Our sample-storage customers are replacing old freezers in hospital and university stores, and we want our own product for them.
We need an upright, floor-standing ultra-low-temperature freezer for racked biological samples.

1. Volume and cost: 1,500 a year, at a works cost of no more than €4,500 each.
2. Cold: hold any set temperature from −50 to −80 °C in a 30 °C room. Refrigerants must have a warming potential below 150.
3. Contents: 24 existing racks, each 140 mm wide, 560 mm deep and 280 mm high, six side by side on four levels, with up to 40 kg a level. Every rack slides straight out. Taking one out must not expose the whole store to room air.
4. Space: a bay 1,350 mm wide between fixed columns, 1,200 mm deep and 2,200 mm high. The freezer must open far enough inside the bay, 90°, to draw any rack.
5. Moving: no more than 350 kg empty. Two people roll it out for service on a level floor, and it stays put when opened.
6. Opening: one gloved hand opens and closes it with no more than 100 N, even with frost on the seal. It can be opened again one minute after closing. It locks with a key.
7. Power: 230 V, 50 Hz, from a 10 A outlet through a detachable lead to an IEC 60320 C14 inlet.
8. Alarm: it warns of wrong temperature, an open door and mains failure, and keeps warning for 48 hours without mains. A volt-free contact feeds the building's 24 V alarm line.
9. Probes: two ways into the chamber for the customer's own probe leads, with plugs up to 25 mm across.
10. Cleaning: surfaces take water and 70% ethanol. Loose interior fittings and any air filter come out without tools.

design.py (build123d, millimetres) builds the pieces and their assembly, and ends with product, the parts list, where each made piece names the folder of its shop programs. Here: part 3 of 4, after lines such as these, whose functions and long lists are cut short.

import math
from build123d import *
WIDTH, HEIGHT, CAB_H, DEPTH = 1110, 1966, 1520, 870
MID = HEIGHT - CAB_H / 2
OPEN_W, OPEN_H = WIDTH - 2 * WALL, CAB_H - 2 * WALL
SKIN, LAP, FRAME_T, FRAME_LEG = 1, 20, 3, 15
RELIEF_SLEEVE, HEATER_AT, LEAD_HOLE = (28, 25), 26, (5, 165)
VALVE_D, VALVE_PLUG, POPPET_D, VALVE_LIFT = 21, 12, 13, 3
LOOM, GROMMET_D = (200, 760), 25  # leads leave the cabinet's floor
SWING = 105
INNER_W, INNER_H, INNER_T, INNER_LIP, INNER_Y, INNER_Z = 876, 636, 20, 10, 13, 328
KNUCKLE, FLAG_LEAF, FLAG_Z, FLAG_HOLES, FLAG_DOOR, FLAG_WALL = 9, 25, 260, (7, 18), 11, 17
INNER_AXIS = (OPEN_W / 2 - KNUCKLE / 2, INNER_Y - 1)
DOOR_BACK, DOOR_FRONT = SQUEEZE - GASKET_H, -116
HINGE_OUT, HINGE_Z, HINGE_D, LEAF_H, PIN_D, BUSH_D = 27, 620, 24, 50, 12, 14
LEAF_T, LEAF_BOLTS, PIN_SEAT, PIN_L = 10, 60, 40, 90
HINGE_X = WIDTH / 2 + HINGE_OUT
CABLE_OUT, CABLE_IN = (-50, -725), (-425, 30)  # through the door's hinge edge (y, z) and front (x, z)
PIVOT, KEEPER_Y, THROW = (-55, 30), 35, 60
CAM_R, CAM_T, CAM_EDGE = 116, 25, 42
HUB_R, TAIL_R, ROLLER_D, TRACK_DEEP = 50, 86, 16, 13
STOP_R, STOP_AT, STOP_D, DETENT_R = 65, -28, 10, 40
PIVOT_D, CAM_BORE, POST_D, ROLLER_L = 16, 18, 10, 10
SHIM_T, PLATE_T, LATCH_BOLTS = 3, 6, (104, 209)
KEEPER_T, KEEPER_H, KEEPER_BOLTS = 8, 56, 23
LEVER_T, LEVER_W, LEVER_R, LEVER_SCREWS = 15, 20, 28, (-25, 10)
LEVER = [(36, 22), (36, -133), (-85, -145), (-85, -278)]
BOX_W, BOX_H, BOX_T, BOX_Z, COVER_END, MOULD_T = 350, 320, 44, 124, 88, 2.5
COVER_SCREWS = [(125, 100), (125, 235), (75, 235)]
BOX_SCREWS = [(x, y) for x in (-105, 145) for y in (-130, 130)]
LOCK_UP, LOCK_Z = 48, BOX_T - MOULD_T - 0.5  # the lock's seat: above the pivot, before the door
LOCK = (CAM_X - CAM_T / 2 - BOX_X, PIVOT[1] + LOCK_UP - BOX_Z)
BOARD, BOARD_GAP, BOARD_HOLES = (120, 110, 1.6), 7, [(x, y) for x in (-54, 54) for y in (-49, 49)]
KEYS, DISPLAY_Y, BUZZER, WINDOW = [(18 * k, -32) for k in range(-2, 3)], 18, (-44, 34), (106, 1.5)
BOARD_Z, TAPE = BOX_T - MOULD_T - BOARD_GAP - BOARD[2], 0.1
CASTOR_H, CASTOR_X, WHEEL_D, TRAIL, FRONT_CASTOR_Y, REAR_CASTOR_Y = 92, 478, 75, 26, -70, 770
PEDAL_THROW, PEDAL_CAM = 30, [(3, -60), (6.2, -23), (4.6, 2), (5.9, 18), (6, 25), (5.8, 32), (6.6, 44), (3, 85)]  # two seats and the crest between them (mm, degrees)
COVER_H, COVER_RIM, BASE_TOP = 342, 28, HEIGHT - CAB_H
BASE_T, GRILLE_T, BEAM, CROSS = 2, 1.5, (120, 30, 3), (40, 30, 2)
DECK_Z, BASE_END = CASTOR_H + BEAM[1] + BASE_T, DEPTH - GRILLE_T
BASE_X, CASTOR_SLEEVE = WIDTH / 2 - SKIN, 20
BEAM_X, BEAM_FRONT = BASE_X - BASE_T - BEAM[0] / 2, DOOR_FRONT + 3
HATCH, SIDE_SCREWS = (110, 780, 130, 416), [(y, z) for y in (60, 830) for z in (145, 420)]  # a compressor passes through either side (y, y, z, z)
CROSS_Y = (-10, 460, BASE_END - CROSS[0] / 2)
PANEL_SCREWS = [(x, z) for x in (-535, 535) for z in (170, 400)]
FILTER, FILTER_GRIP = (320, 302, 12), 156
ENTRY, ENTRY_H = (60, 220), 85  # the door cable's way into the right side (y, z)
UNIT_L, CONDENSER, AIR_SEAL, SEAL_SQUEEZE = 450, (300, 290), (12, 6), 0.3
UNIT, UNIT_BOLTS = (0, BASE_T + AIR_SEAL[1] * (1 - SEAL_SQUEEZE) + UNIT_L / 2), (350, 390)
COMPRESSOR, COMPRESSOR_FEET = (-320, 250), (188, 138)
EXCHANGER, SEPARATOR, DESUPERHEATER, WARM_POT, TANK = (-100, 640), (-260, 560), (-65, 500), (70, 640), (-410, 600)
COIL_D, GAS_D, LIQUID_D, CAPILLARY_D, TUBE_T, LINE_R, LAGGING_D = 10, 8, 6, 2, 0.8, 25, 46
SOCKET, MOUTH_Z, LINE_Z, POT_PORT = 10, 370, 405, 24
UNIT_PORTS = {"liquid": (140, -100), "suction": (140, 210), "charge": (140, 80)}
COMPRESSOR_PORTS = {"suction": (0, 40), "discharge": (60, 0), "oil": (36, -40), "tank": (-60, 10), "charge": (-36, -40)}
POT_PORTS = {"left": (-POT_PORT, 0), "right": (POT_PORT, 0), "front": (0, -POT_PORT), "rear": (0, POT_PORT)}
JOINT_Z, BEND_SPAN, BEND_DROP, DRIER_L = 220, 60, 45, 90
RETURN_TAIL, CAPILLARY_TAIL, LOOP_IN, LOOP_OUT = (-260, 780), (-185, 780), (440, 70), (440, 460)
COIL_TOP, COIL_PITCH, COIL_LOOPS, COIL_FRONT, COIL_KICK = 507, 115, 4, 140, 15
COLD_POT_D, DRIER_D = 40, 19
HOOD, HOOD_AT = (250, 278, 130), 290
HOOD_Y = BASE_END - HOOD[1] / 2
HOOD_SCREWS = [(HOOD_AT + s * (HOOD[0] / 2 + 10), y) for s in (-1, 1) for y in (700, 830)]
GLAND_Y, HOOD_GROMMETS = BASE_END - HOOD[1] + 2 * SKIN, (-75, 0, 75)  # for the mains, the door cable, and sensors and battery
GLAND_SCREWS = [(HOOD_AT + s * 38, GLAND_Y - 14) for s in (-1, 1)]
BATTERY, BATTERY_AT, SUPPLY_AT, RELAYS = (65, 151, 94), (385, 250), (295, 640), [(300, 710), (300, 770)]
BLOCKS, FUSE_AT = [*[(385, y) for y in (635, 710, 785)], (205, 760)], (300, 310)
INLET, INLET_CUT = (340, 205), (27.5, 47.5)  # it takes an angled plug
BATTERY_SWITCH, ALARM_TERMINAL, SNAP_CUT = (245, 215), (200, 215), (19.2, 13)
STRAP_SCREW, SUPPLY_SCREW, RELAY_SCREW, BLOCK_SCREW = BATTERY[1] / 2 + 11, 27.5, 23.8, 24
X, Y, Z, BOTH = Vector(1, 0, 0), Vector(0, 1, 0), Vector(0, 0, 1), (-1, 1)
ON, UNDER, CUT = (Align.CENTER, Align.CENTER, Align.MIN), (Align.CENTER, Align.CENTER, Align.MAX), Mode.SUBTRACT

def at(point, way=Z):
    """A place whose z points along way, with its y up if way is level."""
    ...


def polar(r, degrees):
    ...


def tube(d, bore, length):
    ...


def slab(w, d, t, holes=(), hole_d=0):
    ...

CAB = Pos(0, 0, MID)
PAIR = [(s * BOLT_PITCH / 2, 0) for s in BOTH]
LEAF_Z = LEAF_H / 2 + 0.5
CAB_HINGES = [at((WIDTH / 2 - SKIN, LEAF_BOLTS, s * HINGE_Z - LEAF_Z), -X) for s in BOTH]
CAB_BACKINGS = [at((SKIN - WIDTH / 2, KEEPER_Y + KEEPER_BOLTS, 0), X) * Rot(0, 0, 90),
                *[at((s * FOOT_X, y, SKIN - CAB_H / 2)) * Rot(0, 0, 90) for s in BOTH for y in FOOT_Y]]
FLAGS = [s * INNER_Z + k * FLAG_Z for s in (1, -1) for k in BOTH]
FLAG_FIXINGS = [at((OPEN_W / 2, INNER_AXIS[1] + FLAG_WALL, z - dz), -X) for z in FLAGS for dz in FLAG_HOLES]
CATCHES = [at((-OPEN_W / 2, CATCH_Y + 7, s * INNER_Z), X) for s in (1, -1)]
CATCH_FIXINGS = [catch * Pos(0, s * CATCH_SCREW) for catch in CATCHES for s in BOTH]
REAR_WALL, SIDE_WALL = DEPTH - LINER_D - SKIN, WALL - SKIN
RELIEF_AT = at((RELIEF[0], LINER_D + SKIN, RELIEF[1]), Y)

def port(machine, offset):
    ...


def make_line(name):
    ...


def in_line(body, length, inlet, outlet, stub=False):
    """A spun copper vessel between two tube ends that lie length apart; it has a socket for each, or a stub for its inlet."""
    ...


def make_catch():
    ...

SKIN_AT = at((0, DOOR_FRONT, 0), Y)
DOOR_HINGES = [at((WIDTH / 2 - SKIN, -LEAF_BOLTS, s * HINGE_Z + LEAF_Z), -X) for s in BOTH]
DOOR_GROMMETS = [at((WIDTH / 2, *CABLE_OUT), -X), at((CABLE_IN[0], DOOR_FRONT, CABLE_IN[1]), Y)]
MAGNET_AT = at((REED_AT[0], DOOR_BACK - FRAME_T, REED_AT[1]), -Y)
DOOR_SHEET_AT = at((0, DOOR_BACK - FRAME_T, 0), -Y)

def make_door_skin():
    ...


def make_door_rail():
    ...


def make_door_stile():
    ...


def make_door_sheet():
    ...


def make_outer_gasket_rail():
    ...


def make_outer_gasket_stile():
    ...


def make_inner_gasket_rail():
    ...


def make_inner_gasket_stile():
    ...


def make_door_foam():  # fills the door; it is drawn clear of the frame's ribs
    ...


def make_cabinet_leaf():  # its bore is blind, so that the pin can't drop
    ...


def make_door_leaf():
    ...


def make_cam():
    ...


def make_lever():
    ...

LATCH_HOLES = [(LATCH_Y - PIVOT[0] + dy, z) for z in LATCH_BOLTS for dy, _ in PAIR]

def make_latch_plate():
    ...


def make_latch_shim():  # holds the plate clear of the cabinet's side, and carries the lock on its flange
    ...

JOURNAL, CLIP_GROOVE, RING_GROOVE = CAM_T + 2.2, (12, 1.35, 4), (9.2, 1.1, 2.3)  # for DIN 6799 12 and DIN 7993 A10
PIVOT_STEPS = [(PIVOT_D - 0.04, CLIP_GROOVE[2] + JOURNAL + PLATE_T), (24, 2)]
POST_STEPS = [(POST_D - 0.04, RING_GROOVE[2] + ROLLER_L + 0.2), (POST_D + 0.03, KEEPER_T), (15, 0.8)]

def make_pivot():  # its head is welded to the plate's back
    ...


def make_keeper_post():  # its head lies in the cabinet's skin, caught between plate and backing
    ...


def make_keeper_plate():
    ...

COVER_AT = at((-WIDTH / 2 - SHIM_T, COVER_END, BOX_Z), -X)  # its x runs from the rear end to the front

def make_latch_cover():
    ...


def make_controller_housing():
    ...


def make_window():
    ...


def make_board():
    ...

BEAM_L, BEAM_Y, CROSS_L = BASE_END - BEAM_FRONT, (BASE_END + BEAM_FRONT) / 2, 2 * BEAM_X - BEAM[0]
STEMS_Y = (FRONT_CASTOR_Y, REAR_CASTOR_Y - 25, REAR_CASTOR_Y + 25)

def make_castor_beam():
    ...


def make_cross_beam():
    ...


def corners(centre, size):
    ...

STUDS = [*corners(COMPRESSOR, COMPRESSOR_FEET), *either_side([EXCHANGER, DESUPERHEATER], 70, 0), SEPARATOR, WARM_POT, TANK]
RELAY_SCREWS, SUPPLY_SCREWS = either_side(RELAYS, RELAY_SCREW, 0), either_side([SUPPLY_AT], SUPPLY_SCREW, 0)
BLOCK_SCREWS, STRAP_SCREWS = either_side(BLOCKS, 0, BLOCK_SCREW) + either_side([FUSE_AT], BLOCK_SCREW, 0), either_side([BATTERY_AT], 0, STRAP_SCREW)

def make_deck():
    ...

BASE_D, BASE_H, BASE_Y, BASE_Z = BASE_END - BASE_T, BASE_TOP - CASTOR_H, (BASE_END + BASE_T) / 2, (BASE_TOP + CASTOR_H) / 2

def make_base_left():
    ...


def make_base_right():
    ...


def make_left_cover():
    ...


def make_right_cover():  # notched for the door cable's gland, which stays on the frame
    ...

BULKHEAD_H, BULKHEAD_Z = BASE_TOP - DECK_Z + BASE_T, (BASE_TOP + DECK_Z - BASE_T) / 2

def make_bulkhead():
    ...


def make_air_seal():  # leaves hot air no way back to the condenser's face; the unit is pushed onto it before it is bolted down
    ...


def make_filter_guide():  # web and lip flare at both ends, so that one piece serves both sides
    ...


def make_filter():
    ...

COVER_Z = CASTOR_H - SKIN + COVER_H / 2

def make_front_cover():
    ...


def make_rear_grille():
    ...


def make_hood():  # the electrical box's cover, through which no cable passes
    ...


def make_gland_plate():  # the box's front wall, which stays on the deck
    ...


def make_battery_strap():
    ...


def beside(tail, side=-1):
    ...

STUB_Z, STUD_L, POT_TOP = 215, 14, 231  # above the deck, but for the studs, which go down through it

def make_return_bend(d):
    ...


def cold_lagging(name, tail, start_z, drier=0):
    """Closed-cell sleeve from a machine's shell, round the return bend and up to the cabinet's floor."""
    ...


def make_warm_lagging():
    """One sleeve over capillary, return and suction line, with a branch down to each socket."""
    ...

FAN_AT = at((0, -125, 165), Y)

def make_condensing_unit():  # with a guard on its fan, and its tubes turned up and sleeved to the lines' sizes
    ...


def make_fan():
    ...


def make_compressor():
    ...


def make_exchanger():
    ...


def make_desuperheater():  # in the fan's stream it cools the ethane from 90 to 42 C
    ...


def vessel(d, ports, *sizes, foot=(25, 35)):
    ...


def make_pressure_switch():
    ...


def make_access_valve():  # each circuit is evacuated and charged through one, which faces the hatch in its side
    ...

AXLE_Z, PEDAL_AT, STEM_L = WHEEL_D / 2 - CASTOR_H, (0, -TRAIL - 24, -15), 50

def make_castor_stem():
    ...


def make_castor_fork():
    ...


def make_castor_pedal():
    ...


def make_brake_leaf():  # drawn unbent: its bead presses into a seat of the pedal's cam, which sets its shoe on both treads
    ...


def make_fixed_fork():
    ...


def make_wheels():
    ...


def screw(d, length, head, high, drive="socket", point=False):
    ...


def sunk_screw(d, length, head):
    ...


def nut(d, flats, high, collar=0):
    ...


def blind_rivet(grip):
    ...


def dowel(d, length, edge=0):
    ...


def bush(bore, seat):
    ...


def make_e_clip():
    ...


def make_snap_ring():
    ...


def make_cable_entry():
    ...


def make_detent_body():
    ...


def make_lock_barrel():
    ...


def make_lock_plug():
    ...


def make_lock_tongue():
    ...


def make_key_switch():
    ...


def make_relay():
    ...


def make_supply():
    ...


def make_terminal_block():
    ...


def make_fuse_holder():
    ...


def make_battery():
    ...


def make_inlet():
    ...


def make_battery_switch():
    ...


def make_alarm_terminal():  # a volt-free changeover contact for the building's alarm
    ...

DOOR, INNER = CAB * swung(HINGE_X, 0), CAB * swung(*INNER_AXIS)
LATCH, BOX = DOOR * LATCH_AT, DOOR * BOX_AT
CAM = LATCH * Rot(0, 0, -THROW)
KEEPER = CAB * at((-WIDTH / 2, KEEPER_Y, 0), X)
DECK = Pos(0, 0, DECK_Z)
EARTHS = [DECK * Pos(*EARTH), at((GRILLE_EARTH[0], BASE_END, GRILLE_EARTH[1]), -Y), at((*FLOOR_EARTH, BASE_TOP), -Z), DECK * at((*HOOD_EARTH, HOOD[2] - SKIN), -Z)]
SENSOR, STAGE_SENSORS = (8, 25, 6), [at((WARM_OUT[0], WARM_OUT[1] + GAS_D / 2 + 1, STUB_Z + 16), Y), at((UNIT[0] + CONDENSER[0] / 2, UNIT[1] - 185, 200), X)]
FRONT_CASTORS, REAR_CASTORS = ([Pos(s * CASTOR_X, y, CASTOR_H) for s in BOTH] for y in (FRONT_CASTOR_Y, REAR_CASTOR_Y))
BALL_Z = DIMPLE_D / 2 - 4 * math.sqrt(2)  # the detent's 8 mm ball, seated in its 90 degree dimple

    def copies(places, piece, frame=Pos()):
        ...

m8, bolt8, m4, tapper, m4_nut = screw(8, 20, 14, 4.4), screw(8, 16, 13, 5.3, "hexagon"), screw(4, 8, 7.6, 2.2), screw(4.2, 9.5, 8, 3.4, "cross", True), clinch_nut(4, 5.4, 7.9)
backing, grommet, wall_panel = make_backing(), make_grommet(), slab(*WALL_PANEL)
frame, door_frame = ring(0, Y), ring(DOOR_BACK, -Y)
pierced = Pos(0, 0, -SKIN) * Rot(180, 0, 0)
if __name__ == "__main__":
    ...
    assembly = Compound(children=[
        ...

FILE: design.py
        *copies([at((OPEN_W / 2 - KNUCKLE + 2, INNER_AXIS[1] + FLAG_DOOR, z + dz), X) for z in FLAGS for dz in FLAG_HOLES], blind_rivet(2 + SKIN), INNER),  # Hinge rivet
        *copies(CATCHES, make_catch(), CAB),  # Magnet catch
        *copies([p * Pos(0, 0, 2) for p in FLAG_FIXINGS + CATCH_FIXINGS], m4, CAB),  # Liner screw
        DOOR * SKIN_AT * make_door_skin(),  # Door skin-1
        *copies(door_frame[:2], make_door_rail(), DOOR),  # Door rail
        *copies(door_frame[2:], make_door_stile(), DOOR),  # Door stile
        DOOR * DOOR_SHEET_AT * make_door_sheet(),  # Door sheet-1
        DOOR * make_door_foam(),  # Door foam-1
        DOOR * MAGNET_AT * slab(25, 8, 5),  # Door magnet-1
        *copies(door_frame[:2], make_outer_gasket_rail(), DOOR),  # Outer gasket rail
        *copies(door_frame[2:], make_outer_gasket_stile(), DOOR),  # Outer gasket stile
        *copies(door_frame[:2], make_inner_gasket_rail(), DOOR),  # Inner gasket rail
        *copies(door_frame[2:], make_inner_gasket_stile(), DOOR),  # Inner gasket stile
        *copies([(HINGE_X, 0, s * HINGE_Z - LEAF_Z) for s in BOTH], make_cabinet_leaf(), CAB),  # Cabinet leaf
        *copies([(HINGE_X, 0, s * HINGE_Z + LEAF_Z) for s in BOTH], make_door_leaf(), DOOR),  # Door leaf
        *copies([(HINGE_X, 0, s * HINGE_Z - LEAF_Z + LEAF_H / 2 - PIN_SEAT) for s in BOTH], dowel(PIN_D, PIN_L), CAB),  # Hinge pin
        *copies([at((HINGE_X, 0, s * HINGE_Z + LEAF_Z + k * LEAF_H / 2), Z * k) for s in BOTH for k in BOTH], bush(PIN_D, BUSH_D), DOOR),  # Bush
        *copies([at((0, 0, 0)), at((0, 0, -CAM_T), -Z)], bush(PIVOT_D, CAM_BORE), CAM),  # Cam bush
        *copies([p * at((*q, -SKIN - LEAF_T), -Z) for p in CAB_HINGES for q in PAIR], m8, CAB),  # Hinge screw
        *copies([p * at((*q, -SKIN - LEAF_T), -Z) for p in DOOR_HINGES for q in PAIR], m8, DOOR),  # Hinge screw
        LATCH * Pos(0, 0, 1 + PLATE_T) * make_latch_shim(),  # Latch shim-1
        LATCH * Pos(0, 0, 1) * make_latch_plate(),  # Latch plate-1
        *copies([at((*p, 1), -Z) for p in LATCH_HOLES], m8, LATCH),  # Latch screw
        LATCH * at((0, 0, 1 + PLATE_T - PIVOT_STEPS[0][1]), -Z) * make_pivot(),  # Pivot-1
        LATCH * at((0, 0, 1 - JOURNAL), -Z) * make_e_clip(),  # Pivot clip-1
        LATCH * Pos(polar(STOP_R, STOP_AT) + Z * (PLATE_T - 17)) * dowel(STOP_D, 18, 0.5),  # Stop pin-1
        LATCH * at((0, DETENT_R, 0.3), -Z) * make_detent_body(),  # Detent body-1
        LATCH * Pos(0, DETENT_R, -BALL_Z) * Sphere(4),  # Detent ball-1
        CAM * make_cam(),  # Cam-1
        CAM * Pos(0, 0, -LEVER_W / 2) * make_lever(),  # Lever-1
        *copies([at((LEVER[0][0], y, -CAM_T), -Z) for y in LEVER_SCREWS], screw(6, 20, 10.5, 3.3), CAM),  # Lever screw
        DOOR * COVER_AT * make_latch_cover(),  # Latch cover-1
        *copies([(*p, 1 + PLATE_T - 0.2) for p in COVER_SCREWS], sunk_screw(4, 16, 8), LATCH),  # Cover screw
        BOX * make_controller_housing(),  # Controller housing-1
        *copies([Pos(*p) * pierced for p in BOX_SCREWS], m4_nut, BOX),  # Housing nut
        *copies([(*p, MOULD_T) for p in BOX_SCREWS], m4, BOX),  # Housing screw
        BOX * Pos(0, 0, BOX_T + TAPE) * make_window(),  # Window-1
        BOX * Pos(0, 0, BOARD_Z) * make_board(),  # Board-1
        *copies([at((*p, BOARD_Z), -Z) for p in BOARD_HOLES], screw(3, 8, 5.7, 2.5, "cross", True), BOX),  # Board screw
        *copies([(*p, BOARD_Z + BOARD[2]) for p in KEYS], make_key_switch(), BOX),  # Key switch
        *copies([(*p, BOARD_Z + BOARD[2] + 2.5) for p in KEYS], dowel(6.8, 9.5), BOX),  # Key button
        BOX * Pos(*LOCK, LOCK_Z) * make_lock_barrel(),  # Lock barrel-1
        BOX * Pos(*LOCK, LOCK_Z) * make_lock_plug(),  # Lock plug-1
        BOX * Pos(*LOCK, LOCK_Z) * make_lock_tongue(),  # Lock tongue-1
        BOX * Pos(*LOCK, LOCK_Z - SHIM_T - 3) * nut(19, 22, 3),  # Lock nut-1
        KEEPER * make_keeper_plate(),  # Keeper plate-1
        KEEPER * at((0, 0, -KEEPER_T - POST_STEPS[0][1]), -Z) * make_keeper_post(),  # Keeper post-1
        KEEPER * Pos(0, 0, -KEEPER_T - ROLLER_L - 0.1) * tube(ROLLER_D, POST_D, ROLLER_L),  # Keeper roller-1
        KEEPER * Pos(0, 0, -KEEPER_T - ROLLER_L - 0.75) * make_snap_ring(),  # Roller ring-1
        *copies([at((KEEPER_BOLTS, dz, 0.05 - KEEPER_T), -Z) for dz, _ in PAIR], sunk_screw(8, 20, 17.9), KEEPER),  # Keeper screw
        *copies([Pos(s * BEAM_X, BEAM_Y, CASTOR_H + BEAM[1] / 2) * Rot(0, 90 - 90 * s, 0) for s in BOTH], make_castor_beam()),  # Castor beam
        *copies([Pos(0, y, CASTOR_H + BEAM[1] / 2) * Rot(0, 0, 90) for y in CROSS_Y], make_cross_beam()),  # Cross beam
        Pos(0, 0, DECK_Z - BASE_T) * make_deck(),  # Deck-1

        at((-BASE_X, BASE_Y, BASE_Z), X) * make_base_left(),  # Base left-1
        at((BASE_X, BASE_Y, BASE_Z), -X) * make_base_right(),  # Base right-1
        at((-WIDTH / 2, BASE_Y, BASE_Z), X) * make_left_cover(),  # Left cover-1
        at((BASE_X, BASE_Y, BASE_Z), X) * make_right_cover(),  # Right cover-1
        *copies([at((s * WIDTH / 2, *p), X * s) for s in BOTH for p in SIDE_SCREWS], tapper),  # Side screw
        at((0, 0, BULKHEAD_Z), Y) * make_bulkhead(),  # Bulkhead-1
        *copies([at((s * (FILTER[0] / 2 + 1.5), 0, DECK_Z + 150), -Y) * Rot(0, 0, 90 + 90 * s) for s in BOTH], make_filter_guide()),  # Filter guide
        at((0, -0.25, DECK_Z - BASE_T + FILTER[1] / 2), -Y) * make_filter(),  # Filter-1
        at((0, BASE_T, DECK_Z + 20 + CONDENSER[1] / 2), Y) * make_air_seal(),  # Air seal-1
        at((0, DOOR_FRONT, COVER_Z), Y) * make_front_cover(),  # Front cover-1
        at((0, DEPTH, BASE_Z), -Y) * make_rear_grille(),  # Rear grille-1
        *copies([at((x, -SKIN, z), -Y) for x, z in PANEL_SCREWS], m4_nut),  # Front nut
        *copies([at((x, 2 * BASE_T, z), Y) for x, z in PANEL_SCREWS], m4),  # Front screw
        *copies([at((x, DEPTH, z), Y) for x, z in PANEL_SCREWS], tapper),  # Panel screw
        *copies([p * at((*q, -SKIN - BASE_T), -Z) for p in CAB_BACKINGS[1:] for q in PAIR], bolt8, CAB),  # Cabinet bolt
        *copies(FRONT_CASTORS, make_castor_stem()),  # Castor stem
        *copies(FRONT_CASTORS, make_castor_fork()),  # Castor fork
        *copies([p * Pos(PEDAL_AT) for p in FRONT_CASTORS], make_castor_pedal()),  # Castor pedal
        *copies(FRONT_CASTORS, make_brake_leaf()),  # Brake leaf
        *copies([p * at((0, -TRAIL, AXLE_Z), X) for p in FRONT_CASTORS], make_wheels()),  # Front wheels
        *copies(REAR_CASTORS, make_fixed_fork()),  # Fixed fork
        *copies([p * at((0, 0, AXLE_Z), X) for p in REAR_CASTORS], make_wheels()),  # Rear wheels
        *copies([(s * CASTOR_X, y, CASTOR_H) for y in STEMS_Y for s in BOTH], tube(CASTOR_SLEEVE, 13, BEAM[1])),  # Crush tube
        *copies([(s * CASTOR_X, y, -BASE_T * (y < 0)) for y in STEMS_Y for s in BOTH], nut(12, 18, 10.8, 3.6), DECK),  # Castor nut
        DECK * Pos(*UNIT) * make_condensing_unit(),  # Condensing unit-1
        DECK * Pos(*UNIT) * FAN_AT * make_fan(),  # Condenser fan-1
        *copies([(*p, 2) for p in corners(UNIT, UNIT_BOLTS)], bolt8, DECK),  # Unit bolt
        *copies([at((*p, -BASE_T), -Z) for p in corners(UNIT, UNIT_BOLTS) + STUDS], nut(8, 13, 6.8, 2.4), DECK),  # Deck nut
        DECK * Pos(*COMPRESSOR) * make_compressor(),  # Cold compressor-1
        DECK * Pos(*EXCHANGER) * make_exchanger(),  # Cascade exchanger-1
        DECK * Pos(*SEPARATOR) * vessel(64, POT_PORTS.values(), CAPILLARY_D, GAS_D, GAS_D, GAS_D),  # Oil separator-1
        DECK * Pos(*DESUPERHEATER) * make_desuperheater(),  # Desuperheater-1
        DECK * Pos(*WARM_POT) * vessel(104, POT_PORTS.values(), GAS_D, GAS_D, foot=(25, 15)),  # Warm accumulator-1
        DECK * Pos(*TANK) * vessel(190, [(0, 0)], CAPILLARY_D, foot=(90, 15)),  # Expansion tank-1
        Pos(*port(SEPARATOR, POT_PORTS["rear"]), MOUTH_Z) * make_pressure_switch(),  # Pressure switch-1
        *copies([Pos(*port(p, ports["charge"]), MOUTH_Z) * Rot(0, 0, a) for p, ports, a in ((UNIT, UNIT_PORTS, 0), (COMPRESSOR, COMPRESSOR_PORTS, 180))], make_access_valve()),  # Access valve
        make_line("warm_liquid_line"),  # Warm liquid line-1
        make_line("warm_capillary"),  # Warm capillary-1
        make_line("warm_return"),  # Warm return-1
        make_line("warm_suction"),  # Warm suction-1
        make_line("cold_discharge"),  # Cold discharge-1
        make_line("oil_return"),  # Oil return-1
        make_line("tank_line"),  # Tank line-1
        make_line("hot_gas_line"),  # Hot gas line-1
        make_line("cold_gas_line"),  # Cold gas line-1
        make_line("cold_liquid_line"),  # Cold liquid line-1
        make_line("cold_suction"),  # Cold suction-1
        *copies([(*p, JOINT_Z) for p in (beside(LOOP_OUT), CAPILLARY_TAIL)], in_line(DRIER_D, DRIER_L, LIQUID_D, CAPILLARY_D, stub=True)),  # Drier
        *copies([(*p, JOINT_Z) for p in (beside(LOOP_IN), beside(LOOP_OUT), CAPILLARY_TAIL)], make_return_bend(LIQUID_D)),  # Liquid bend
        Pos(*beside(RETURN_TAIL), JOINT_Z) * make_return_bend(GAS_D),  # Suction bend-1
        make_warm_lagging(),  # Warm lagging-1
        cold_lagging("cold_suction", RETURN_TAIL, DECK_Z + POT_TOP),  # Cold lagging-1
        cold_lagging("cold_liquid_line", CAPILLARY_TAIL, DECK_Z + STUB_Z, DRIER_D),  # Liquid lagging-1
        *copies(STAGE_SENSORS, slab(*SENSOR), DECK),  # Stage sensor
        DECK * at((HOOD_AT, HOOD_Y, HOOD[2]), -Z) * make_hood(),  # Hood-1
        DECK * Pos(HOOD_AT, GLAND_Y) * make_gland_plate(),  # Gland plate-1
        *copies([(*p, SKIN) for p in HOOD_SCREWS + STRAP_SCREWS + GLAND_SCREWS], tapper, DECK),  # Deck screw
        DECK * Pos(*BATTERY_AT) * make_battery(),  # Battery-1
        DECK * Pos(*BATTERY_AT) * Rot(0, 0, 90) * make_battery_strap(),  # Battery strap-1
        DECK * Pos(*FUSE_AT) * make_fuse_holder(),  # Battery fuse-1
        DECK * Pos(*SUPPLY_AT) * make_supply(),  # Power supply-1
        *copies([at((*p, -BASE_T), -Z) for p in SUPPLY_SCREWS], screw(3, 4, 5.6, 2.4, "cross"), DECK),  # Supply screw
        *copies(RELAYS, make_relay(), DECK),  # Relay
        *copies([(*p, 3) for p in RELAY_SCREWS], screw(4, 12, 7.6, 2.2), DECK),  # Relay screw
        *copies([at((*p, -BASE_T), -Z) for p in RELAY_SCREWS], nut(4, 7, 3.2, 1.8), DECK),  # Relay nut
        *copies(BLOCKS, make_terminal_block(), DECK),  # Terminal block
        *copies([(*p, 4) for p in BLOCK_SCREWS], screw(2.9, 9.5, 5.5, 2.4, "cross", True), DECK),  # Block screw
        *copies([p * Pos(0, 0, -t) for p, t in zip(EARTHS, (BASE_T, GRILLE_T, SKIN, SKIN))], Cylinder(2, 12, align=ON)),  # Earth stud
        *copies(EARTHS, tube(8, 4.3, 0.5)),  # Earth washer
        *copies([p * Pos(0, 0, 0.5) for p in EARTHS], tube(8, 4.3, 0.8)),  # Earth terminal
        *copies([p * Pos(0, 0, 1.3) for p in EARTHS], nut(4, 7, 3.2)),  # Earth nut
        at((INLET[0], DEPTH, INLET[1]), Y) * make_inlet(),  # Mains inlet-1
        at((BATTERY_SWITCH[0], DEPTH, BATTERY_SWITCH[1]), Y) * make_battery_switch(),  # Battery switch-1
        at((ALARM_TERMINAL[0], DEPTH, ALARM_TERMINAL[1]), Y) * make_alarm_terminal(),  # Alarm terminal-1
        at((BASE_X, *ENTRY), X) * make_cable_entry(),  # Cable entry-1
        at((BASE_X - BASE_T, *ENTRY), -X) * nut(20, 26, 6),  # Entry nut-1
        *copies(DOOR_GROMMETS, grommet, DOOR),  # Grommet
        *copies([at((*LOOM, BASE_TOP)), *[at((HOOD_AT + x, GLAND_Y - SKIN, DECK_Z + HOOD[2] / 2), Y) for x in HOOD_GROMMETS]], grommet),  # Grommet
    ])

    def named(piece, first, last=0):
        return [f"{piece}-{k}" for k in (range(first, last + 1) if last else range(1, first + 1))]

    def made(material, finish, *names):
        return {n: {"folder": n.lower().replace(" ", "_").replace("-", "_"), "material": material, "finish": finish} for n in names}

    def bought(name, material, finish, grams, *threads):
        return {"bought": name, "material": material, "finish": finish, "grams": grams, **({"threads": list(threads)} if threads else {})}

    def stainless(name):
        return {"bought": name, "material": S304, "finish": S304}

    def thread(male, d, pitch, z0, z1, place=(0, 0)):
        return {"male": male, "d": d, "pitch": pitch, "from": [*place, z0], "to": [*place, z1]}

    def spot(frame, *point):
        return list((frame * Pos(*point)).position)

    def way(frame, v):
        return list((frame * Pos(v)).position - frame.position)

    def put(names, side, travel):
        return {"put": [names] if isinstance(names, str) else names, "from": list(side), "travel": travel}

    def lead(names, *moves):
        return {"put": [names] if isinstance(names, str) else names, "path": [list(m) for m in moves]}

    def group(name, side, travel, *steps):
        first = [{"put": [steps[0]]}] if isinstance(steps[0], str) else [steps[0]]
        return [{"group": name, "steps": first + list(steps[1:])}, put("@" + name, side, travel) if travel else lead("@" + name, *side)]

    def earthing(k, side):
        return [put(f"Earth {n}-{k}", side, 15) for n in ("washer", "terminal", "nut")]

    def mitres(rail, stile):
        return [(r, s) for r in named(rail, 2) for s in named(stile, 2)]

    def wire(d, finish, *points, body="frame"):
        p = [Vector(q) for q in points]
        return {"d": d, "finish": finish + " plastic", "through": [[body, list(q), list((b - a).normalized())] for a, q, b in zip(p[:1] + p, p, p[1:] + p[-1:])]}

    WHITE, GREY, STEEL, ZINC, S304, BLACK = "#f1f2f2 paint", "#9aa3a3 plastic", "galvanised steel DX51D", "zinc steel", "stainless steel 304", "black plastic"
    OUT, EDGE = Vector(way(DOOR, -Y)), Vector(way(DOOR, -X))  # from the open door's front, and from its free edge
    INWARD = [-Y, -Y, X, -X]  # from the wall of each rail
    CASTOR, FIXED = "twin-wheel swivel castor 75, stem M12, total brake, 200 kg", "twin-wheel fixed castor 75, two M12 studs, 200 kg"
    FLAG, LOCK_UNIT, PLUNGER = "stainless lift-off flag hinge 50 x 50 x 2, plain leaves, 12 kg a pair", "wafer cam lock, barrel 19, 20 long, tongue 45", "spring ball plunger M12, 22 long, 30 to 55 N"
    TACT, COOLER = "tactile key switch 12 square, 12 high, 2.6 N", "condensing unit R290, 12.1 cm3, with fan, 230 V 570 W, motor protector"
    STUD = thread(True, 8, 1.25, -STUD_L, 0)
    VALVE = "push-in vacuum relief valve 25 with a sprung poppet, opens at 1 mbar"
    PIPES = {"Warm liquid line": ("Condensing unit-1", "Liquid bend-1"), "Warm return": ("Cascade exchanger-1", "Warm accumulator-1"), "Warm suction": ("Warm accumulator-1", "Condensing unit-1"),
             "Warm capillary": ("Drier-1", "Warm suction-1", "Cascade exchanger-1"), "Cold discharge": ("Cold compressor-1", "Oil separator-1"), "Oil return": ("Oil separator-1", "Cold compressor-1"),
             "Tank line": ("Expansion tank-1", "Cold compressor-1"), "Hot gas line": ("Oil separator-1", "Desuperheater-1"), "Cold gas line": ("Desuperheater-1", "Cascade exchanger-1"),
             "Cold liquid line": ("Cascade exchanger-1", "Liquid bend-3"), "Cold suction": ("Suction bend-1", "Cold compressor-1")}
    TAILS = {"Frame loop": ("Liquid bend-1", "Liquid bend-2"), "Cold capillary": ("Drier-2", "Cold return-1", "Reducer-1"), "Cold return": ("Cold accumulator-1", "Suction bend-1")}
    COIL = ["Evaporator inlet-1", *named("Evaporator loop", COIL_LOOPS), "Evaporator outlet-1"]
    GASKETS = [f"{a} gasket {b}" for a in ("Outer", "Inner") for b in ("rail", "stile")]
    SEALS = [[f"{g}-{k}", f"Frame {g.split()[-1]}-{k}"] for g in GASKETS for k in (1, 2)]
    LATCHING = [*SEALS, ["Cam-1", "Keeper roller-1"], ["Detent ball-1", "Cam-1"], "Detent body-1"]  # with the door pushed to, the squeezed gaskets load the cam through the roller
    SHUT = {"upper door": -SWING, "lower door": -SWING}
    DRAW_IN = [{"door": gap - SWING, "lever": a} for gap, a in ((0.4, 0), (0.15, 12), (0, 30), (0, THROW))]  # the cam moves the door through its last 8 mm, both ways
    GRIP = spot(CAM, LEVER[3][0], LEVER[3][1] + 50, -LEVER_W / 2)

    def pole(k, n, side=1):
        """Pole n of terminal block k: 0, 1 and 3 carry signals and 12 V, 2 the mains."""
        return (BLOCKS[k][0] + side * 6, BLOCKS[k][1] + 8 * n - 28, DECK_Z + 13)

    def relay(k, x, y):
        return (RELAYS[k][0] + x * RELAY_SCREW, RELAYS[k][1] + y * 13, DECK_Z + 17)

    def supply(n):
        return (SUPPLY_AT[0] + 32, SUPPLY_AT[1] + 7.6 * (n - 2), DECK_Z + 17.5)

    def link(a, b, colour, d=2):
        return wire(d, colour, a, ((a[0] + b[0]) / 2, (a[1] + b[1]) / 2, max(a[2], b[2]) + 25), b)

    def through_hood(k):
        return [(HOOD_AT + HOOD_GROMMETS[k], GLAND_Y + dy, DECK_Z + HOOD[2] / 2) for dy in (-25, 12)]

    RINGS = [spot(p, 4, 0, 0.9) for p in EARTHS]  # the paint is masked under each lock washer
    RING, INLET_TABS = RINGS[0], [(INLET[0] + x, DEPTH - 32, INLET[1] + z) for x, z in ((-7, -15.5), (7, -15.5), (0, -11.5))]
    FUSE_TABS = [(FUSE_AT[0] + s * 14, FUSE_AT[1], DECK_Z + 16) for s in BOTH]
    UNIT_BOX, COLD_BOX = (UNIT[0], UNIT[1] + 145, DECK_Z + 140), (COMPRESSOR[0], COMPRESSOR[1] + 110, DECK_Z + 140)
    DOWN_THE_BACK = [(LOOM[0] - 100, 600, MID + 690), (LOOM[0], 700, MID + 690), (*LOOM, MID + 630), (*LOOM, MID + 500), (*LOOM, BASE_TOP + 200)]
    INTO_HOOD, SWITCH = [(HOOD_AT + HOOD_GROMMETS[2], 560, 280), *through_hood(2)], Vector(*port(SEPARATOR, POT_PORTS["rear"]), MOUTH_Z + 50)
    TO_SWITCH, FROM_HOOD = [(-215, 472, 240), (-205, 560, 360), SWITCH + X * 11], [*through_hood(0)[::-1], (200, 475, 240)]
    HEATER_LEAD = [(11.2, HEATER_AT + 100), *[(x, LEAD_HOLE[1] - back) for x, back in ((11.3, 10), (11.5, 3), (14, 0), (20, 0), (40, 0))]]
    SWITCH_TABS = [(BATTERY_SWITCH[0] + s * 3.5, DEPTH - 17, BATTERY_SWITCH[1]) for s in BOTH]
    FROM_CABINET = [(*LOOM, BASE_TOP + 60), (*LOOM, BASE_TOP - 20), (LOOM[0] + 40, 700, 320), *INTO_HOOD]
    # the door's foam grips its cable at one end of the loop, the gland at the other
    door_cable = wire(12, "black", spot(BOX, 0, -50, BOARD_Z - 9), *[spot(DOOR * DOOR_GROMMETS[1], 0, 0, z) for z in (-10, 25)],
                      *[spot(DOOR, *p) for p in ((CABLE_IN[0] + 100, -60, CABLE_IN[1] - 100), (WIDTH / 2 - 150, CABLE_OUT[0], CABLE_OUT[1] + 30))], *[spot(DOOR * DOOR_GROMMETS[0], 0, 0, z) for z in (40, -6)], body="door")
    door_cable["through"] += wire(12, "black", (634, 30, 450), (625, 35, 395), (585, 50, 365), (WIDTH / 2 + 8, ENTRY[0], 320), (WIDTH / 2 + 8, ENTRY[0], ENTRY[1] + 20), (WIDTH / 2 - 25, *ENTRY), (490, 140, 190), (480, 480, 150), (HOOD_AT + 40, 520, 170), *through_hood(1), pole(0, 0))["through"]

    product = {
        "name": "Upright ultra-low freezer 700 L, -86 C",
        "yearly": 1500,
        "pieces": {
            **made(STEEL, WHITE, "Left wall", "Right wall", "Roof", "Back", "Stand-off", "Door skin", "Front cover", "Rear grille", "Left cover", "Right cover"),
            **made(STEEL, ZINC, "Floor", "Hood", "Gland plate", "Battery strap", "Latch shim"),
            **made("mild steel S235", WHITE, "Castor beam", "Cross beam"),
            **made("steel DC01", WHITE, "Deck", "Base left", "Base right", "Bulkhead", "Filter guide"),
            **made("mild steel S235", ZINC, "Backing", "Hinge backing"),
            **made("structural steel S355", ZINC, "Latch plate", "Pivot"),
            **made("PC", GREY, "Frame rail", "Frame stile", "Door rail", "Door stile", "Rear sleeve", "Side sleeve", "Relief sleeve", "Relief body"),
            **made(S304, S304, "Liner", "Liner ceiling", "Liner bottom", "Rail", "Shelf clip", "Shelf", "Stiffener", "Inner door", "Door sheet", "Keeper plate", "Keeper post"),
            **made("stainless steel 430", S304, "Pull"),
            # gaskets and plugs are of the phenyl grade (PVMQ), which stays soft to -100 C
            **made("silicone", "#8f9999 plastic", *GASKETS),
            **made("silicone", "#2b3133 plastic", "Port plug"),
            **made("aluminium 1050-H14", "aluminium", "Wall spreader", "Ceiling spreader"),
            **made("aluminium 6063-T6", "aluminium", "Relief tube", "Lever"),
            **made("aluminium 6061-T6", "aluminium", "Cabinet leaf", "Door leaf"),
            **made("aluminium 7075-T6", WHITE, "Cam"),
            **made("ABS", "#f1f2f2 plastic", "Latch cover", "Controller housing"),
            **made("PET", "clear", "Window"),
            **made("FR4", "green plastic", "Board"),
            **made("copper", "copper", "Evaporator inlet", "Evaporator loop", "Evaporator outlet", *TAILS, *PIPES),
            # the two foams are bought as resin and take their shape where they are poured
            "Cabinet foam": bought("two-part polyurethane foam resin, 40 kg/m3", "rigid polyurethane", "#e6d9a8 plastic", 24000),
            "Door foam": bought("two-part polyurethane foam resin for the door, 40 kg/m3", "rigid polyurethane", "#e6d9a8 plastic", 5900),
            **{f"{n} lagging": bought(f"slit closed-cell pipe insulation, vapour-tight, wall 19, {metres} m", "foam", "black rubber", 85 * metres) for n, metres in (("Warm", 1.4), ("Cold", 1.1), ("Liquid", 0.7))},
            "Air seal": bought("self-adhesive foam sealing strip 12 x 6, 1.2 m", "foam", "black rubber", 10),
            "Vacuum panel": bought("vacuum insulation panel 700 x 1100 x 20", "silica core in barrier film", "aluminium", 2800),
            "Small vacuum panel": bought("vacuum insulation panel 850 x 560 x 20", "silica core in barrier film", "aluminium", 1700),
            "Relief heater": bought("self-limiting sleeve heater 12 V 5 W, 20 x 100, with thermal fuse", "polyimide", "#b5462a plastic", 20),
            "Copper wool": bought("copper wool plug 17 x 30", "copper", "copper", 5),
            "Relief valve": bought(VALVE, "pom", "white plastic", 8), "Relief seal": bought(VALVE, "silicone", "white plastic", 4), "Relief poppet": bought(VALVE, "pom", "white plastic", 0.35),
            "Chamber probe": bought("PT100 angled temperature sensor 4 x 110", S304, S304, 9), "Probe bung": bought("silicone bung 10, bored for 4", "silicone", "#2b3133 plastic", 2),
            "Probe conduit": bought("flexible stainless conduit 12, bore 10, 1.3 m", S304, S304, 130),
            "Shelf pin": {"bought": "STUD M4x8", "material": S304},
            "Stage sensor": bought("NTC surface temperature sensor 10k", "aluminium", "aluminium", 4),
            "Door contact": bought("reed door contact 12 V 30 x 8 x 8", "ABS", BLACK, 4),
            "Door magnet": bought("bar magnet 25 x 8 x 5", "neodymium magnet", "nickel", 8),
            "Rail nut": bought("stainless round-base weld nut M5, flange 24", S304, S304, 5.5, thread(False, 5, 0.8, 0, 6)),
            "Liner nut": {"bought": "CLINCH M4", "material": S304},  # of the hardened stainless that is sold for 304 sheet
            "Housing nut": {"bought": "CLINCH M4"}, "Front nut": {"bought": "CLINCH M4"},
            "Rail spacer": bought("stainless round spacer 10 x 5.3 x 10", S304, S304, 4.5),
            "Rail screw": stainless("ISO7380 M5x20"), "Liner screw": stainless("ISO7380 M4x8"),
            **{n: {**bought(f"stainless blind rivet 3.2 x {length}, dome", S304, S304, 0.6), "set": True} for n, length in (("Pull rivet", 6), ("Hinge rivet", 8))},
            **{n: {**bought("stainless closed-end blind rivet 3.2 x 6, dome", S304, S304, 0.5), "set": True} for n in ("Ceiling rivet", "Blanking rivet")},
            "Inner hinge pin leaf": bought(FLAG, S304, S304, 24), "Inner hinge door leaf": bought(FLAG, S304, S304, 17),
            "Magnet catch": bought("magnetic catch 50 x 14 in a stainless housing, 3 kg", "ferrite magnet between steel poles", S304, 28),
            "Hinge pin": {"bought": "ISO2338 12x90", "material": S304}, "Stop pin": {"bought": "ISO2338 10x18", "material": S304},
            **{n: bought(f"flanged plain bush {size}, plastic", "filled pa6 with solid lubricant", "dark grey plastic", 1) for n, size in (("Bush", "12 x 14 x 12, flange 20"), ("Cam bush", "16 x 18 x 12, flange 24"))},
            # the screws of hinges, latch, lever, keeper and cabinet, and the detent, go in with thread lock
            "Hinge screw": stainless("ISO7380 M8x20"), "Latch screw": stainless("ISO7380 M8x20"), "Lever screw": stainless("ISO7380 M6x20"), "Keeper screw": stainless("ISO10642 M8x20"),
            "Pivot clip": {"bought": "DIN6799 12"}, "Roller ring": {**bought("round wire snap ring DIN 7993 A10, on a shaft 10, wire 0.8", "stainless spring steel 1.4310", S304, 0.12), "flexible": True},
            "Detent body": bought(PLUNGER, "mild steel", "blackened steel", 15, thread(True, 12, 1.75, -22, 0)), "Detent ball": bought(PLUNGER, "hardened steel", "hardened steel", 2),
            "Keeper roller": bought("sintered bronze bush 10 x 16 x 10", "sintered bronze", "bronze", 8),
            "Cover screw": bought("countersunk thread-forming screw for plastics 4 x 16", ZINC, ZINC, 1.5, thread(True, 4, -1.8, -16, -2)),
            "Housing screw": {"bought": "ISO7380 M4x8"}, "Front screw": {"bought": "ISO7380 M4x8"}, "Board screw": {"bought": "TAPPING 3x8"},
            "Panel screw": {"bought": "TAPPING 4.2x9.5"}, "Side screw": {"bought": "TAPPING 4.2x9.5"}, "Deck screw": {"bought": "TAPPING 4.2x9.5"}, "Block screw": {"bought": "TAPPING 2.9x9.5"},
            "Key switch": bought(TACT, "pa6", BLACK, 0.9), "Key button": bought(TACT, "pom", "grey plastic", 0.4),
            "Lock barrel": bought(LOCK_UNIT, "zinc die-cast", "chrome", 21, thread(True, 19, 1, -20, 0)), "Lock plug": bought(LOCK_UNIT, "zinc die-cast", "chrome", 16),
            "Lock tongue": bought(LOCK_UNIT, ZINC, ZINC, 12), "Lock nut": bought(LOCK_UNIT, ZINC, ZINC, 3, thread(False, 19, 1, 0, 3)),
            "Filter": bought("washable air filter cassette 320 x 302 x 12", "PP", "#b9bcbd plastic", 300),
            "Cabinet bolt": {"bought": "ISO4017 M8x16"}, "Unit bolt": {"bought": "ISO4017 M8x16"}, "Deck nut": {"bought": "ISO7040 M8"}, "Castor nut": {"bought": "ISO7040 M12"},
            "Crush tube": bought("plain steel round spacer 20 x 13 x 30", "mild steel S235", WHITE, 43),
            "Castor stem": bought(CASTOR, ZINC, ZINC, 220, thread(True, 12, 1.75, 0, STEM_L)), "Castor fork": bought(CASTOR, ZINC, ZINC, 240), "Castor pedal": bought(CASTOR, ZINC, ZINC, 55),
            "Brake leaf": {**bought(CASTOR, "spring steel", ZINC, 17), "flexible": True},
            "Front wheels": bought(CASTOR, "pa6", BLACK, 230), "Rear wheels": bought(FIXED, "pa6", BLACK, 230),
            "Fixed fork": bought(FIXED, ZINC, ZINC, 450, *[thread(True, 12, 1.75, 0, STEM_L, (0, y - REAR_CASTOR_Y)) for y in STEMS_Y[1:]]),
            "Condensing unit": bought(COOLER, "mild steel S235", "blackened steel", 23850), "Condenser fan": bought(COOLER, "aluminium", "aluminium", 150),
            "Cold compressor": bought("hermetic compressor R170, 22 cm3, 230 V 700 W, with motor protector", "mild steel S235", "black paint", 13500, *[thread(True, 8, 1.25, -STUD_L, 0, p) for p in corners((0, 0), COMPRESSOR_FEET)]),
            "Cascade exchanger": bought("brazed plate heat exchanger, 20 plates, in a vapour-tight jacket, copper sockets", "copper", "dark grey paint", 2200, *[thread(True, 8, 1.25, -STUD_L, 0, (s * 70, 0)) for s in BOTH]),
            "Oil separator": bought("oil separator with float valve 64 x 180, copper sockets", "copper", "black paint", 900, STUD),
            "Desuperheater": bought("finned desuperheater coil 240 x 215 x 25, copper sockets", "copper", "aluminium", 800, *[thread(True, 8, 1.25, -STUD_L, 0, (s * 70, 0)) for s in BOTH]),
            "Drier": bought("spun copper filter-drier 19 x 100, stub 6, capillary socket 2", "copper", "copper", 45),
            "Warm accumulator": bought("suction accumulator 64 x 160 in a vapour-tight jacket, copper sockets", "copper", "dark grey paint", 650, STUD),
            "Cold accumulator": bought("spun copper suction accumulator 40 x 180, sockets 10 and 8", "copper", "copper", 160),
            # it holds the warm ethane, 130 g, at 8 bar, and gives it back slowly through its capillary
            "Expansion tank": bought("refrigerant expansion vessel 5 l, 190 x 200, copper socket", "mild steel S235", "black paint", 2600, STUD),
            "Pressure switch": bought("sealed high-pressure cut-out 25 bar, 230 V 16 A, copper stub 8", "copper", "brass", 60),
            "Coupling": bought("copper solder coupling 10", "copper", "copper", 6),
            "Reducer": bought("copper reducer 10 to 2", "copper", "copper", 8),
            **{f"{n} bend": bought(f"copper return bend {d} with sockets, 60 centres", "copper", "copper", 3 * d) for n, d in (("Liquid", LIQUID_D), ("Suction", GAS_D))},
            "Access valve": bought("angled refrigerant access valve 1/4 SAE with cap, copper stub 8", "copper", "brass", 55),
            "Battery switch": bought("snap-in battery isolator switch, 1 pole, 24 V 6 A, cut-out 19.2 x 13", "pa6", BLACK, 4),
            "Alarm terminal": bought("snap-in feed-through terminal with plug, 3 poles, 24 V 2.5 A", "pa6", "green plastic", 8),
            "Battery fuse": bought("fuse holder with fuse 5 x 20, T 2 A", "pa6", BLACK, 8),
            "Battery": bought("sealed lead-acid battery 12 V 7 Ah", "ABS", BLACK, 2200),
            "Power supply": bought("enclosed power supply 15 V 25 W, 1.7 A, 78 x 51 x 28", "aluminium", "aluminium", 170, *[thread(False, 3, 0.5, 0, 2.5, (s * SUPPLY_SCREW, 0)) for s in BOTH]),
            "Relay": bought("solid state relay 25 A, 24 to 380 V AC, control 3 to 32 V DC", "white plastic, potted", "white plastic", 105),
            "Terminal block": bought("barrier terminal block, 8 poles, 450 V 24 A", "pa6", "white plastic", 20),
            "Supply screw": {"bought": "ISO7045 M3x4"}, "Relay screw": {"bought": "ISO7380 M4x12"}, "Relay nut": {"bought": "ISO10511 M4"}, "Earth stud": {"bought": "STUD M4x12"}, "Earth nut": {"bought": "ISO4032 M4"},
            "Earth washer": bought("toothed lock washer DIN 6797 A 4.3", ZINC, ZINC, 0.15), "Earth terminal": bought("ring terminal M4", "copper", "tin", 0.3),
            "Mains inlet": bought("IEC appliance inlet with switch and fuse, C14, 10 A, snap-in, 1.5 mm", "pa6", BLACK, 28),
            "Cable entry": bought("flat right-angle cable gland M20, cable 12", "pa6", BLACK, 35, thread(True, 20, 1.5, -10, 0)),
            "Entry nut": bought("cable gland locknut M20 x 1.5", "pa6", BLACK, 2, thread(False, 20, 1.5, 0, 6)),
            "Grommet": {**bought("push-in rubber grommet, hole 25, bore 16, 1 mm panel", "rubber", "black rubber", 2), "flexible": True}},
        "bodies": {
            "frame": ["Deck-1"],
            "door": ["Door skin-1", "Door sheet-1", "Door foam-1", "Door magnet-1", "Vacuum panel-4", *named("Backing", 6, 7), *named("Hinge backing", 3, 4), *named("Bush", 4), *named("Hinge screw", 5, 8),
                     *[c for n in ("Door rail", "Door stile", "Door leaf", "Grommet", *GASKETS) for c in named(n, 2)],
                     *[c for n in ("Latch screw", "Housing nut", "Housing screw", "Board screw") for c in named(n, 4)], *named("Cover screw", 3), *named("Key switch", 5),
                     *[n + "-1" for n in ("Latch shim", "Latch plate", "Pivot", "Pivot clip", "Stop pin", "Detent body", "Latch cover", "Controller housing", "Window", "Board", "Lock barrel", "Lock nut")]],
            "lever": ["Cam-1", "Lever-1", *named("Lever screw", 2), *named("Cam bush", 2)],
            "detent": ["Detent ball-1"], "lock": ["Lock plug-1", "Lock tongue-1"], "filter": ["Filter-1"], "fan": ["Condenser fan-1"], "roller": ["Keeper roller-1"], "poppet": ["Relief poppet-1"],
            **{door: [f"Inner door-{k}", f"Pull-{k}", *named("Pull rivet", 2 * k - 1, 2 * k), *named("Inner hinge door leaf", 2 * k - 1, 2 * k), *named("Hinge rivet", 4 * k - 3, 4 * k)] for k, door in enumerate(SHUT, 1)},
            **{f"key {k}": [f"Key button-{k}"] for k in range(1, 6)},
            **{f"swivel {k}": [f"Castor fork-{k}", f"Brake leaf-{k}"] for k in (1, 2)},
            **{f"{body} {k}": [f"{piece}-{k}"] for body, piece in (("brake", "Castor pedal"), ("front wheels", "Front wheels"), ("rear wheels", "Rear wheels")) for k in (1, 2)}},
        "joins": [
            # spot welds in the shell, shelves and rail nuts, TIG in the liner and at the pivot, MIG in the base, hot-plate welds at the frames' mitres
            *[[a, b, "weld"] for a, b in [
                *[(w, p) for w in ("Left wall-1", "Right wall-1") for p in ("Roof-1", "Back-1")], ("Roof-1", "Back-1"), *[(c, "Back-1") for c in named("Stand-off", 2)],
                ("Liner ceiling-1", "Liner-1"), ("Liner bottom-1", "Liner-1"), *[(c, "Liner-1") for c in named("Rail nut", 8)], ("Pivot-1", "Latch plate-1"), *[(c, f"Shelf-{k // 2 + 1}") for k, c in enumerate(named("Stiffener", 6))],
                *[(c, b) for c in (*named("Cross beam", 3), "Deck-1") for b in named("Castor beam", 2)], *[(c, "Deck-1") for c in named("Cross beam", 3)],
                *zip(named("Crush tube", 6), named("Castor beam", 2) * 3), ("Base left-1", "Castor beam-1"), ("Base right-1", "Castor beam-2"), *[(c, "Bulkhead-1") for c in ("Base left-1", "Base right-1", "Cross beam-1", *named("Filter guide", 2))],
                *mitres("Frame rail", "Frame stile"), *mitres("Door rail", "Door stile")]],
            *[[a, b, "glue"] for a, b in [
                *[(c, "Cabinet foam-1") for c in ("Left wall-1", "Right wall-1", "Roof-1", "Floor-1", "Back-1", "Liner-1", "Liner bottom-1", "Rear sleeve-1", "Side sleeve-1", "Relief sleeve-1", "Probe conduit-1", *named("Frame rail", 2), *named("Frame stile", 2))],
                *[(c, "Floor-1") for c in ("Left wall-1", "Right wall-1", "Back-1", "Small vacuum panel-1", *named("Backing", 2, 5))],
                *[(c, "Right wall-1") for c in (*named("Hinge backing", 2), "Vacuum panel-2", "Frame stile-2")], *[(c, "Left wall-1") for c in ("Backing-1", "Vacuum panel-1", "Frame stile-1")],
                ("Vacuum panel-3", "Back-1"), ("Small vacuum panel-2", "Roof-1"), ("Relief body-1", "Liner-1"), ("Relief sleeve-1", "Relief body-1"), ("Relief heater-1", "Relief tube-1"),
                ("Door contact-1", "Frame rail-1"), ("Wall spreader-1", "Liner-1"), ("Ceiling spreader-1", "Liner ceiling-1"), (COIL[0], "Ceiling spreader-1"), *[(c, "Wall spreader-1") for c in COIL[1:]],
                *[("Frame loop-1", c) for c in named("Frame rail", 2) + named("Frame stile", 2)],
                *[(c, "Door skin-1") for c in ("Door foam-1", "Vacuum panel-4", *named("Backing", 6, 7), *named("Hinge backing", 3, 4), *named("Door rail", 2), *named("Door stile", 2))],
                *[(c, "Door sheet-1") for c in ("Door foam-1", *named("Door rail", 2), *named("Door stile", 2))], ("Door magnet-1", "Door rail-1"), ("Window-1", "Controller housing-1"),
                *mitres(*GASKETS[:2]), *mitres(*GASKETS[2:]), ("Stage sensor-1", "Cascade exchanger-1"), ("Stage sensor-2", "Condensing unit-1"),
                ("Air seal-1", "Bulkhead-1"), *[(f"{n} lagging-1", f"{n} suction-1") for n in ("Warm", "Cold")], ("Liquid lagging-1", "Cold liquid line-1")]],
            *[[a, b, "press"] for a, b in [
                *[(c, "Liner-1") for c in named("Liner nut", 12)], *[(c, "Door skin-1") for c in named("Housing nut", 4)], *[(c, "Front cover-1") for c in named("Front nut", 4)],
                *[(c, f"Shelf-{k // 2 + 1}") for k, c in enumerate(named("Shelf pin", 6))], ("Probe bung-1", "Probe conduit-1"), ("Chamber probe-1", "Probe bung-1"),
                *zip(named("Port plug", 4), ["Rear sleeve-1", "Side sleeve-1"] * 2), ("Relief seal-1", "Relief tube-1"), ("Relief seal-1", "Relief sleeve-1"), ("Copper wool-1", "Relief tube-1"),
                *zip(named("Hinge pin", 2), named("Cabinet leaf", 2)), *zip(named("Bush", 4) + named("Cam bush", 2), ["Door leaf-1"] * 2 + ["Door leaf-2"] * 2 + ["Cam-1"] * 2),
                ("Stop pin-1", "Latch plate-1"), ("Keeper post-1", "Keeper plate-1"), *zip(named("Earth stud", 4), ["Deck-1", "Rear grille-1", "Floor-1", "Hood-1"])]],
            *[[f"{g}-{k}", f"Door {g.split()[-1]}-{k}", "snap"] for g in GASKETS for k in (1, 2)],
            *[[a, b, "snap"] for a, b in [*[(f"{n}-1", "Rear grille-1") for n in ("Mains inlet", "Battery switch", "Alarm terminal")], ("Roller ring-1", "Keeper post-1"), *zip(named("Grommet", 6), ["Door skin-1"] * 2 + ["Floor-1"] + ["Gland plate-1"] * 3)]],
            # the refrigerant's joints are torch brazed with silver, and the capillaries' runs and the key switches soft soldered
            *[[f"{p}-1", end, "solder"] for p, ends in (PIPES | TAILS).items() for end in ends],
            *[[a, b, "solder"] for a, b in [*zip(named("Drier", 2), named("Liquid bend", 2, 3)), (COIL[0], "Reducer-1"), (COIL[-1], "Cold accumulator-1"), *[(c, f"Coupling-{k}") for k in range(1, len(COIL)) for c in COIL[k - 1:k + 1]],
                                                ("Pressure switch-1", "Oil separator-1"), *zip(named("Access valve", 2), ["Condensing unit-1", "Cold compressor-1"]), *[(c, "Board-1") for c in named("Key switch", 5)]]],
            *[[f"Shelf-{k // 4 + 1}", c, "rests"] for k, c in enumerate(named("Shelf clip", 12))]],
        "joints": [
            # the outer door stays where the hand leaves it; it swings while its lever is up, and the cam takes it the rest of the way
            {"name": "door", "type": "hinge", "on": "frame", "moves": "door", "at": [HINGE_X, 0, MID], "axis": [0, 0, 1], "range": [-SWING, 100], "after": SHUT, "holds_by": "hand", "lifts_off": True},

            # an inner door swings freely, and its magnet holds it shut; it lifts off its pins, and the shelves then draw straight out
            *[{"name": door, "type": "hinge", "on": "frame", "moves": door, "at": [*INNER_AXIS, MID + s * INNER_Z], "axis": [0, 0, 1], "range": [-SWING, 7], "holds_by": "hand", "lifts_off": True} for s, door in zip((1, -1), SHUT)],
            {"name": "lever", "type": "hinge", "on": "door", "moves": "lever", "at": spot(LATCH, 0, 0, 0), "axis": way(LATCH, Z), "range": [0, THROW], "holds_by": ["Detent ball-1", "Cam-1"]},
            {"name": "detent", "type": "slide", "on": "door", "moves": "detent", "at": spot(LATCH, 0, DETENT_R, 0), "axis": way(LATCH, Z), "range": [-0.25, 2.25]},
            {"name": "lock", "type": "hinge", "on": "door", "moves": "lock", "at": spot(BOX, *LOCK, LOCK_Z), "axis": list(-OUT), "range": [0, 90], "after": {**SHUT, "door": -SWING, "lever": THROW}, "holds_by": ["Lock plug-1", "Lock barrel-1"]},
            {"name": "roller", "type": "hinge", "on": "frame", "moves": "roller", "at": spot(KEEPER, 0, 0, -13), "axis": [1, 0, 0]},
            {"name": "filter", "type": "slide", "on": "frame", "moves": "filter", "at": [0, -6, DECK_Z], "axis": [0, 0, 1], "range": [0, FILTER[1]], "comes_out": True},
            {"name": "relief", "type": "slide", "on": "frame", "moves": "poppet", "at": spot(CAB * RELIEF_AT, 0, 0, REAR_WALL - 3), "axis": [0, -1, 0], "range": [0, VALVE_LIFT], "holds_by": "load"},
            {"name": "fan", "type": "hinge", "on": "frame", "moves": "fan", "at": spot(DECK * Pos(*UNIT) * FAN_AT, 0, 0, 0), "axis": [0, 1, 0]},
            *[{"name": f"key {k}", "type": "slide", "on": "door", "moves": f"key {k}", "at": spot(BOX, *p, BOX_T), "axis": list(-OUT), "range": [0, 0.3]} for k, p in enumerate(KEYS, 1)],
            # a castor's pedal clicks over the bead of its brake leaf, and stays up or down
            *[joint for k, (front, rear) in enumerate(zip(FRONT_CASTORS, REAR_CASTORS), 1) for joint in (
                {"name": f"swivel {k}", "type": "hinge", "on": "frame", "moves": f"swivel {k}", "at": spot(front, 0, 0, -12), "axis": [0, 0, 1]},
                {"name": f"brake {k}", "type": "hinge", "on": f"swivel {k}", "moves": f"brake {k}", "at": spot(front, *PEDAL_AT), "axis": [1, 0, 0], "range": [0, PEDAL_THROW], "holds_by": [f"Brake leaf-{k}", f"Castor pedal-{k}"]},
                {"name": f"front wheels {k}", "type": "hinge", "on": f"swivel {k}", "moves": f"front wheels {k}", "at": spot(front, 0, -TRAIL, AXLE_Z), "axis": [1, 0, 0]},
                {"name": f"rear wheels {k}", "type": "hinge", "on": "frame", "moves": f"rear wheels {k}", "at": spot(rear, 0, 0, AXLE_Z), "axis": [1, 0, 0]})]],
        "stops": [*[{"joint": "lever", "at": a, "between": ["Cam-1", "Stop pin-1"]} for a in (0, THROW)],
                  *[{"joint": door, "at": -SWING, "between": [f"Pull-{k}", f"Magnet catch-{k}"]} for k, door in enumerate(SHUT, 1)],
                  {"joint": "door", "at": -SWING, "between": ["Outer gasket stile-1", "Frame stile-1"]}, {"joint": "filter", "at": 0, "between": ["Filter-1", "Cross beam-1"]}],
        "bends": [*SEALS, *[[f"Brake leaf-{k}", f"Castor pedal-{k}"] for k in (1, 2)]],
        "followers": [{"joint": "detent", "between": ["Detent ball-1", "Cam-1"], "toward": -1}],
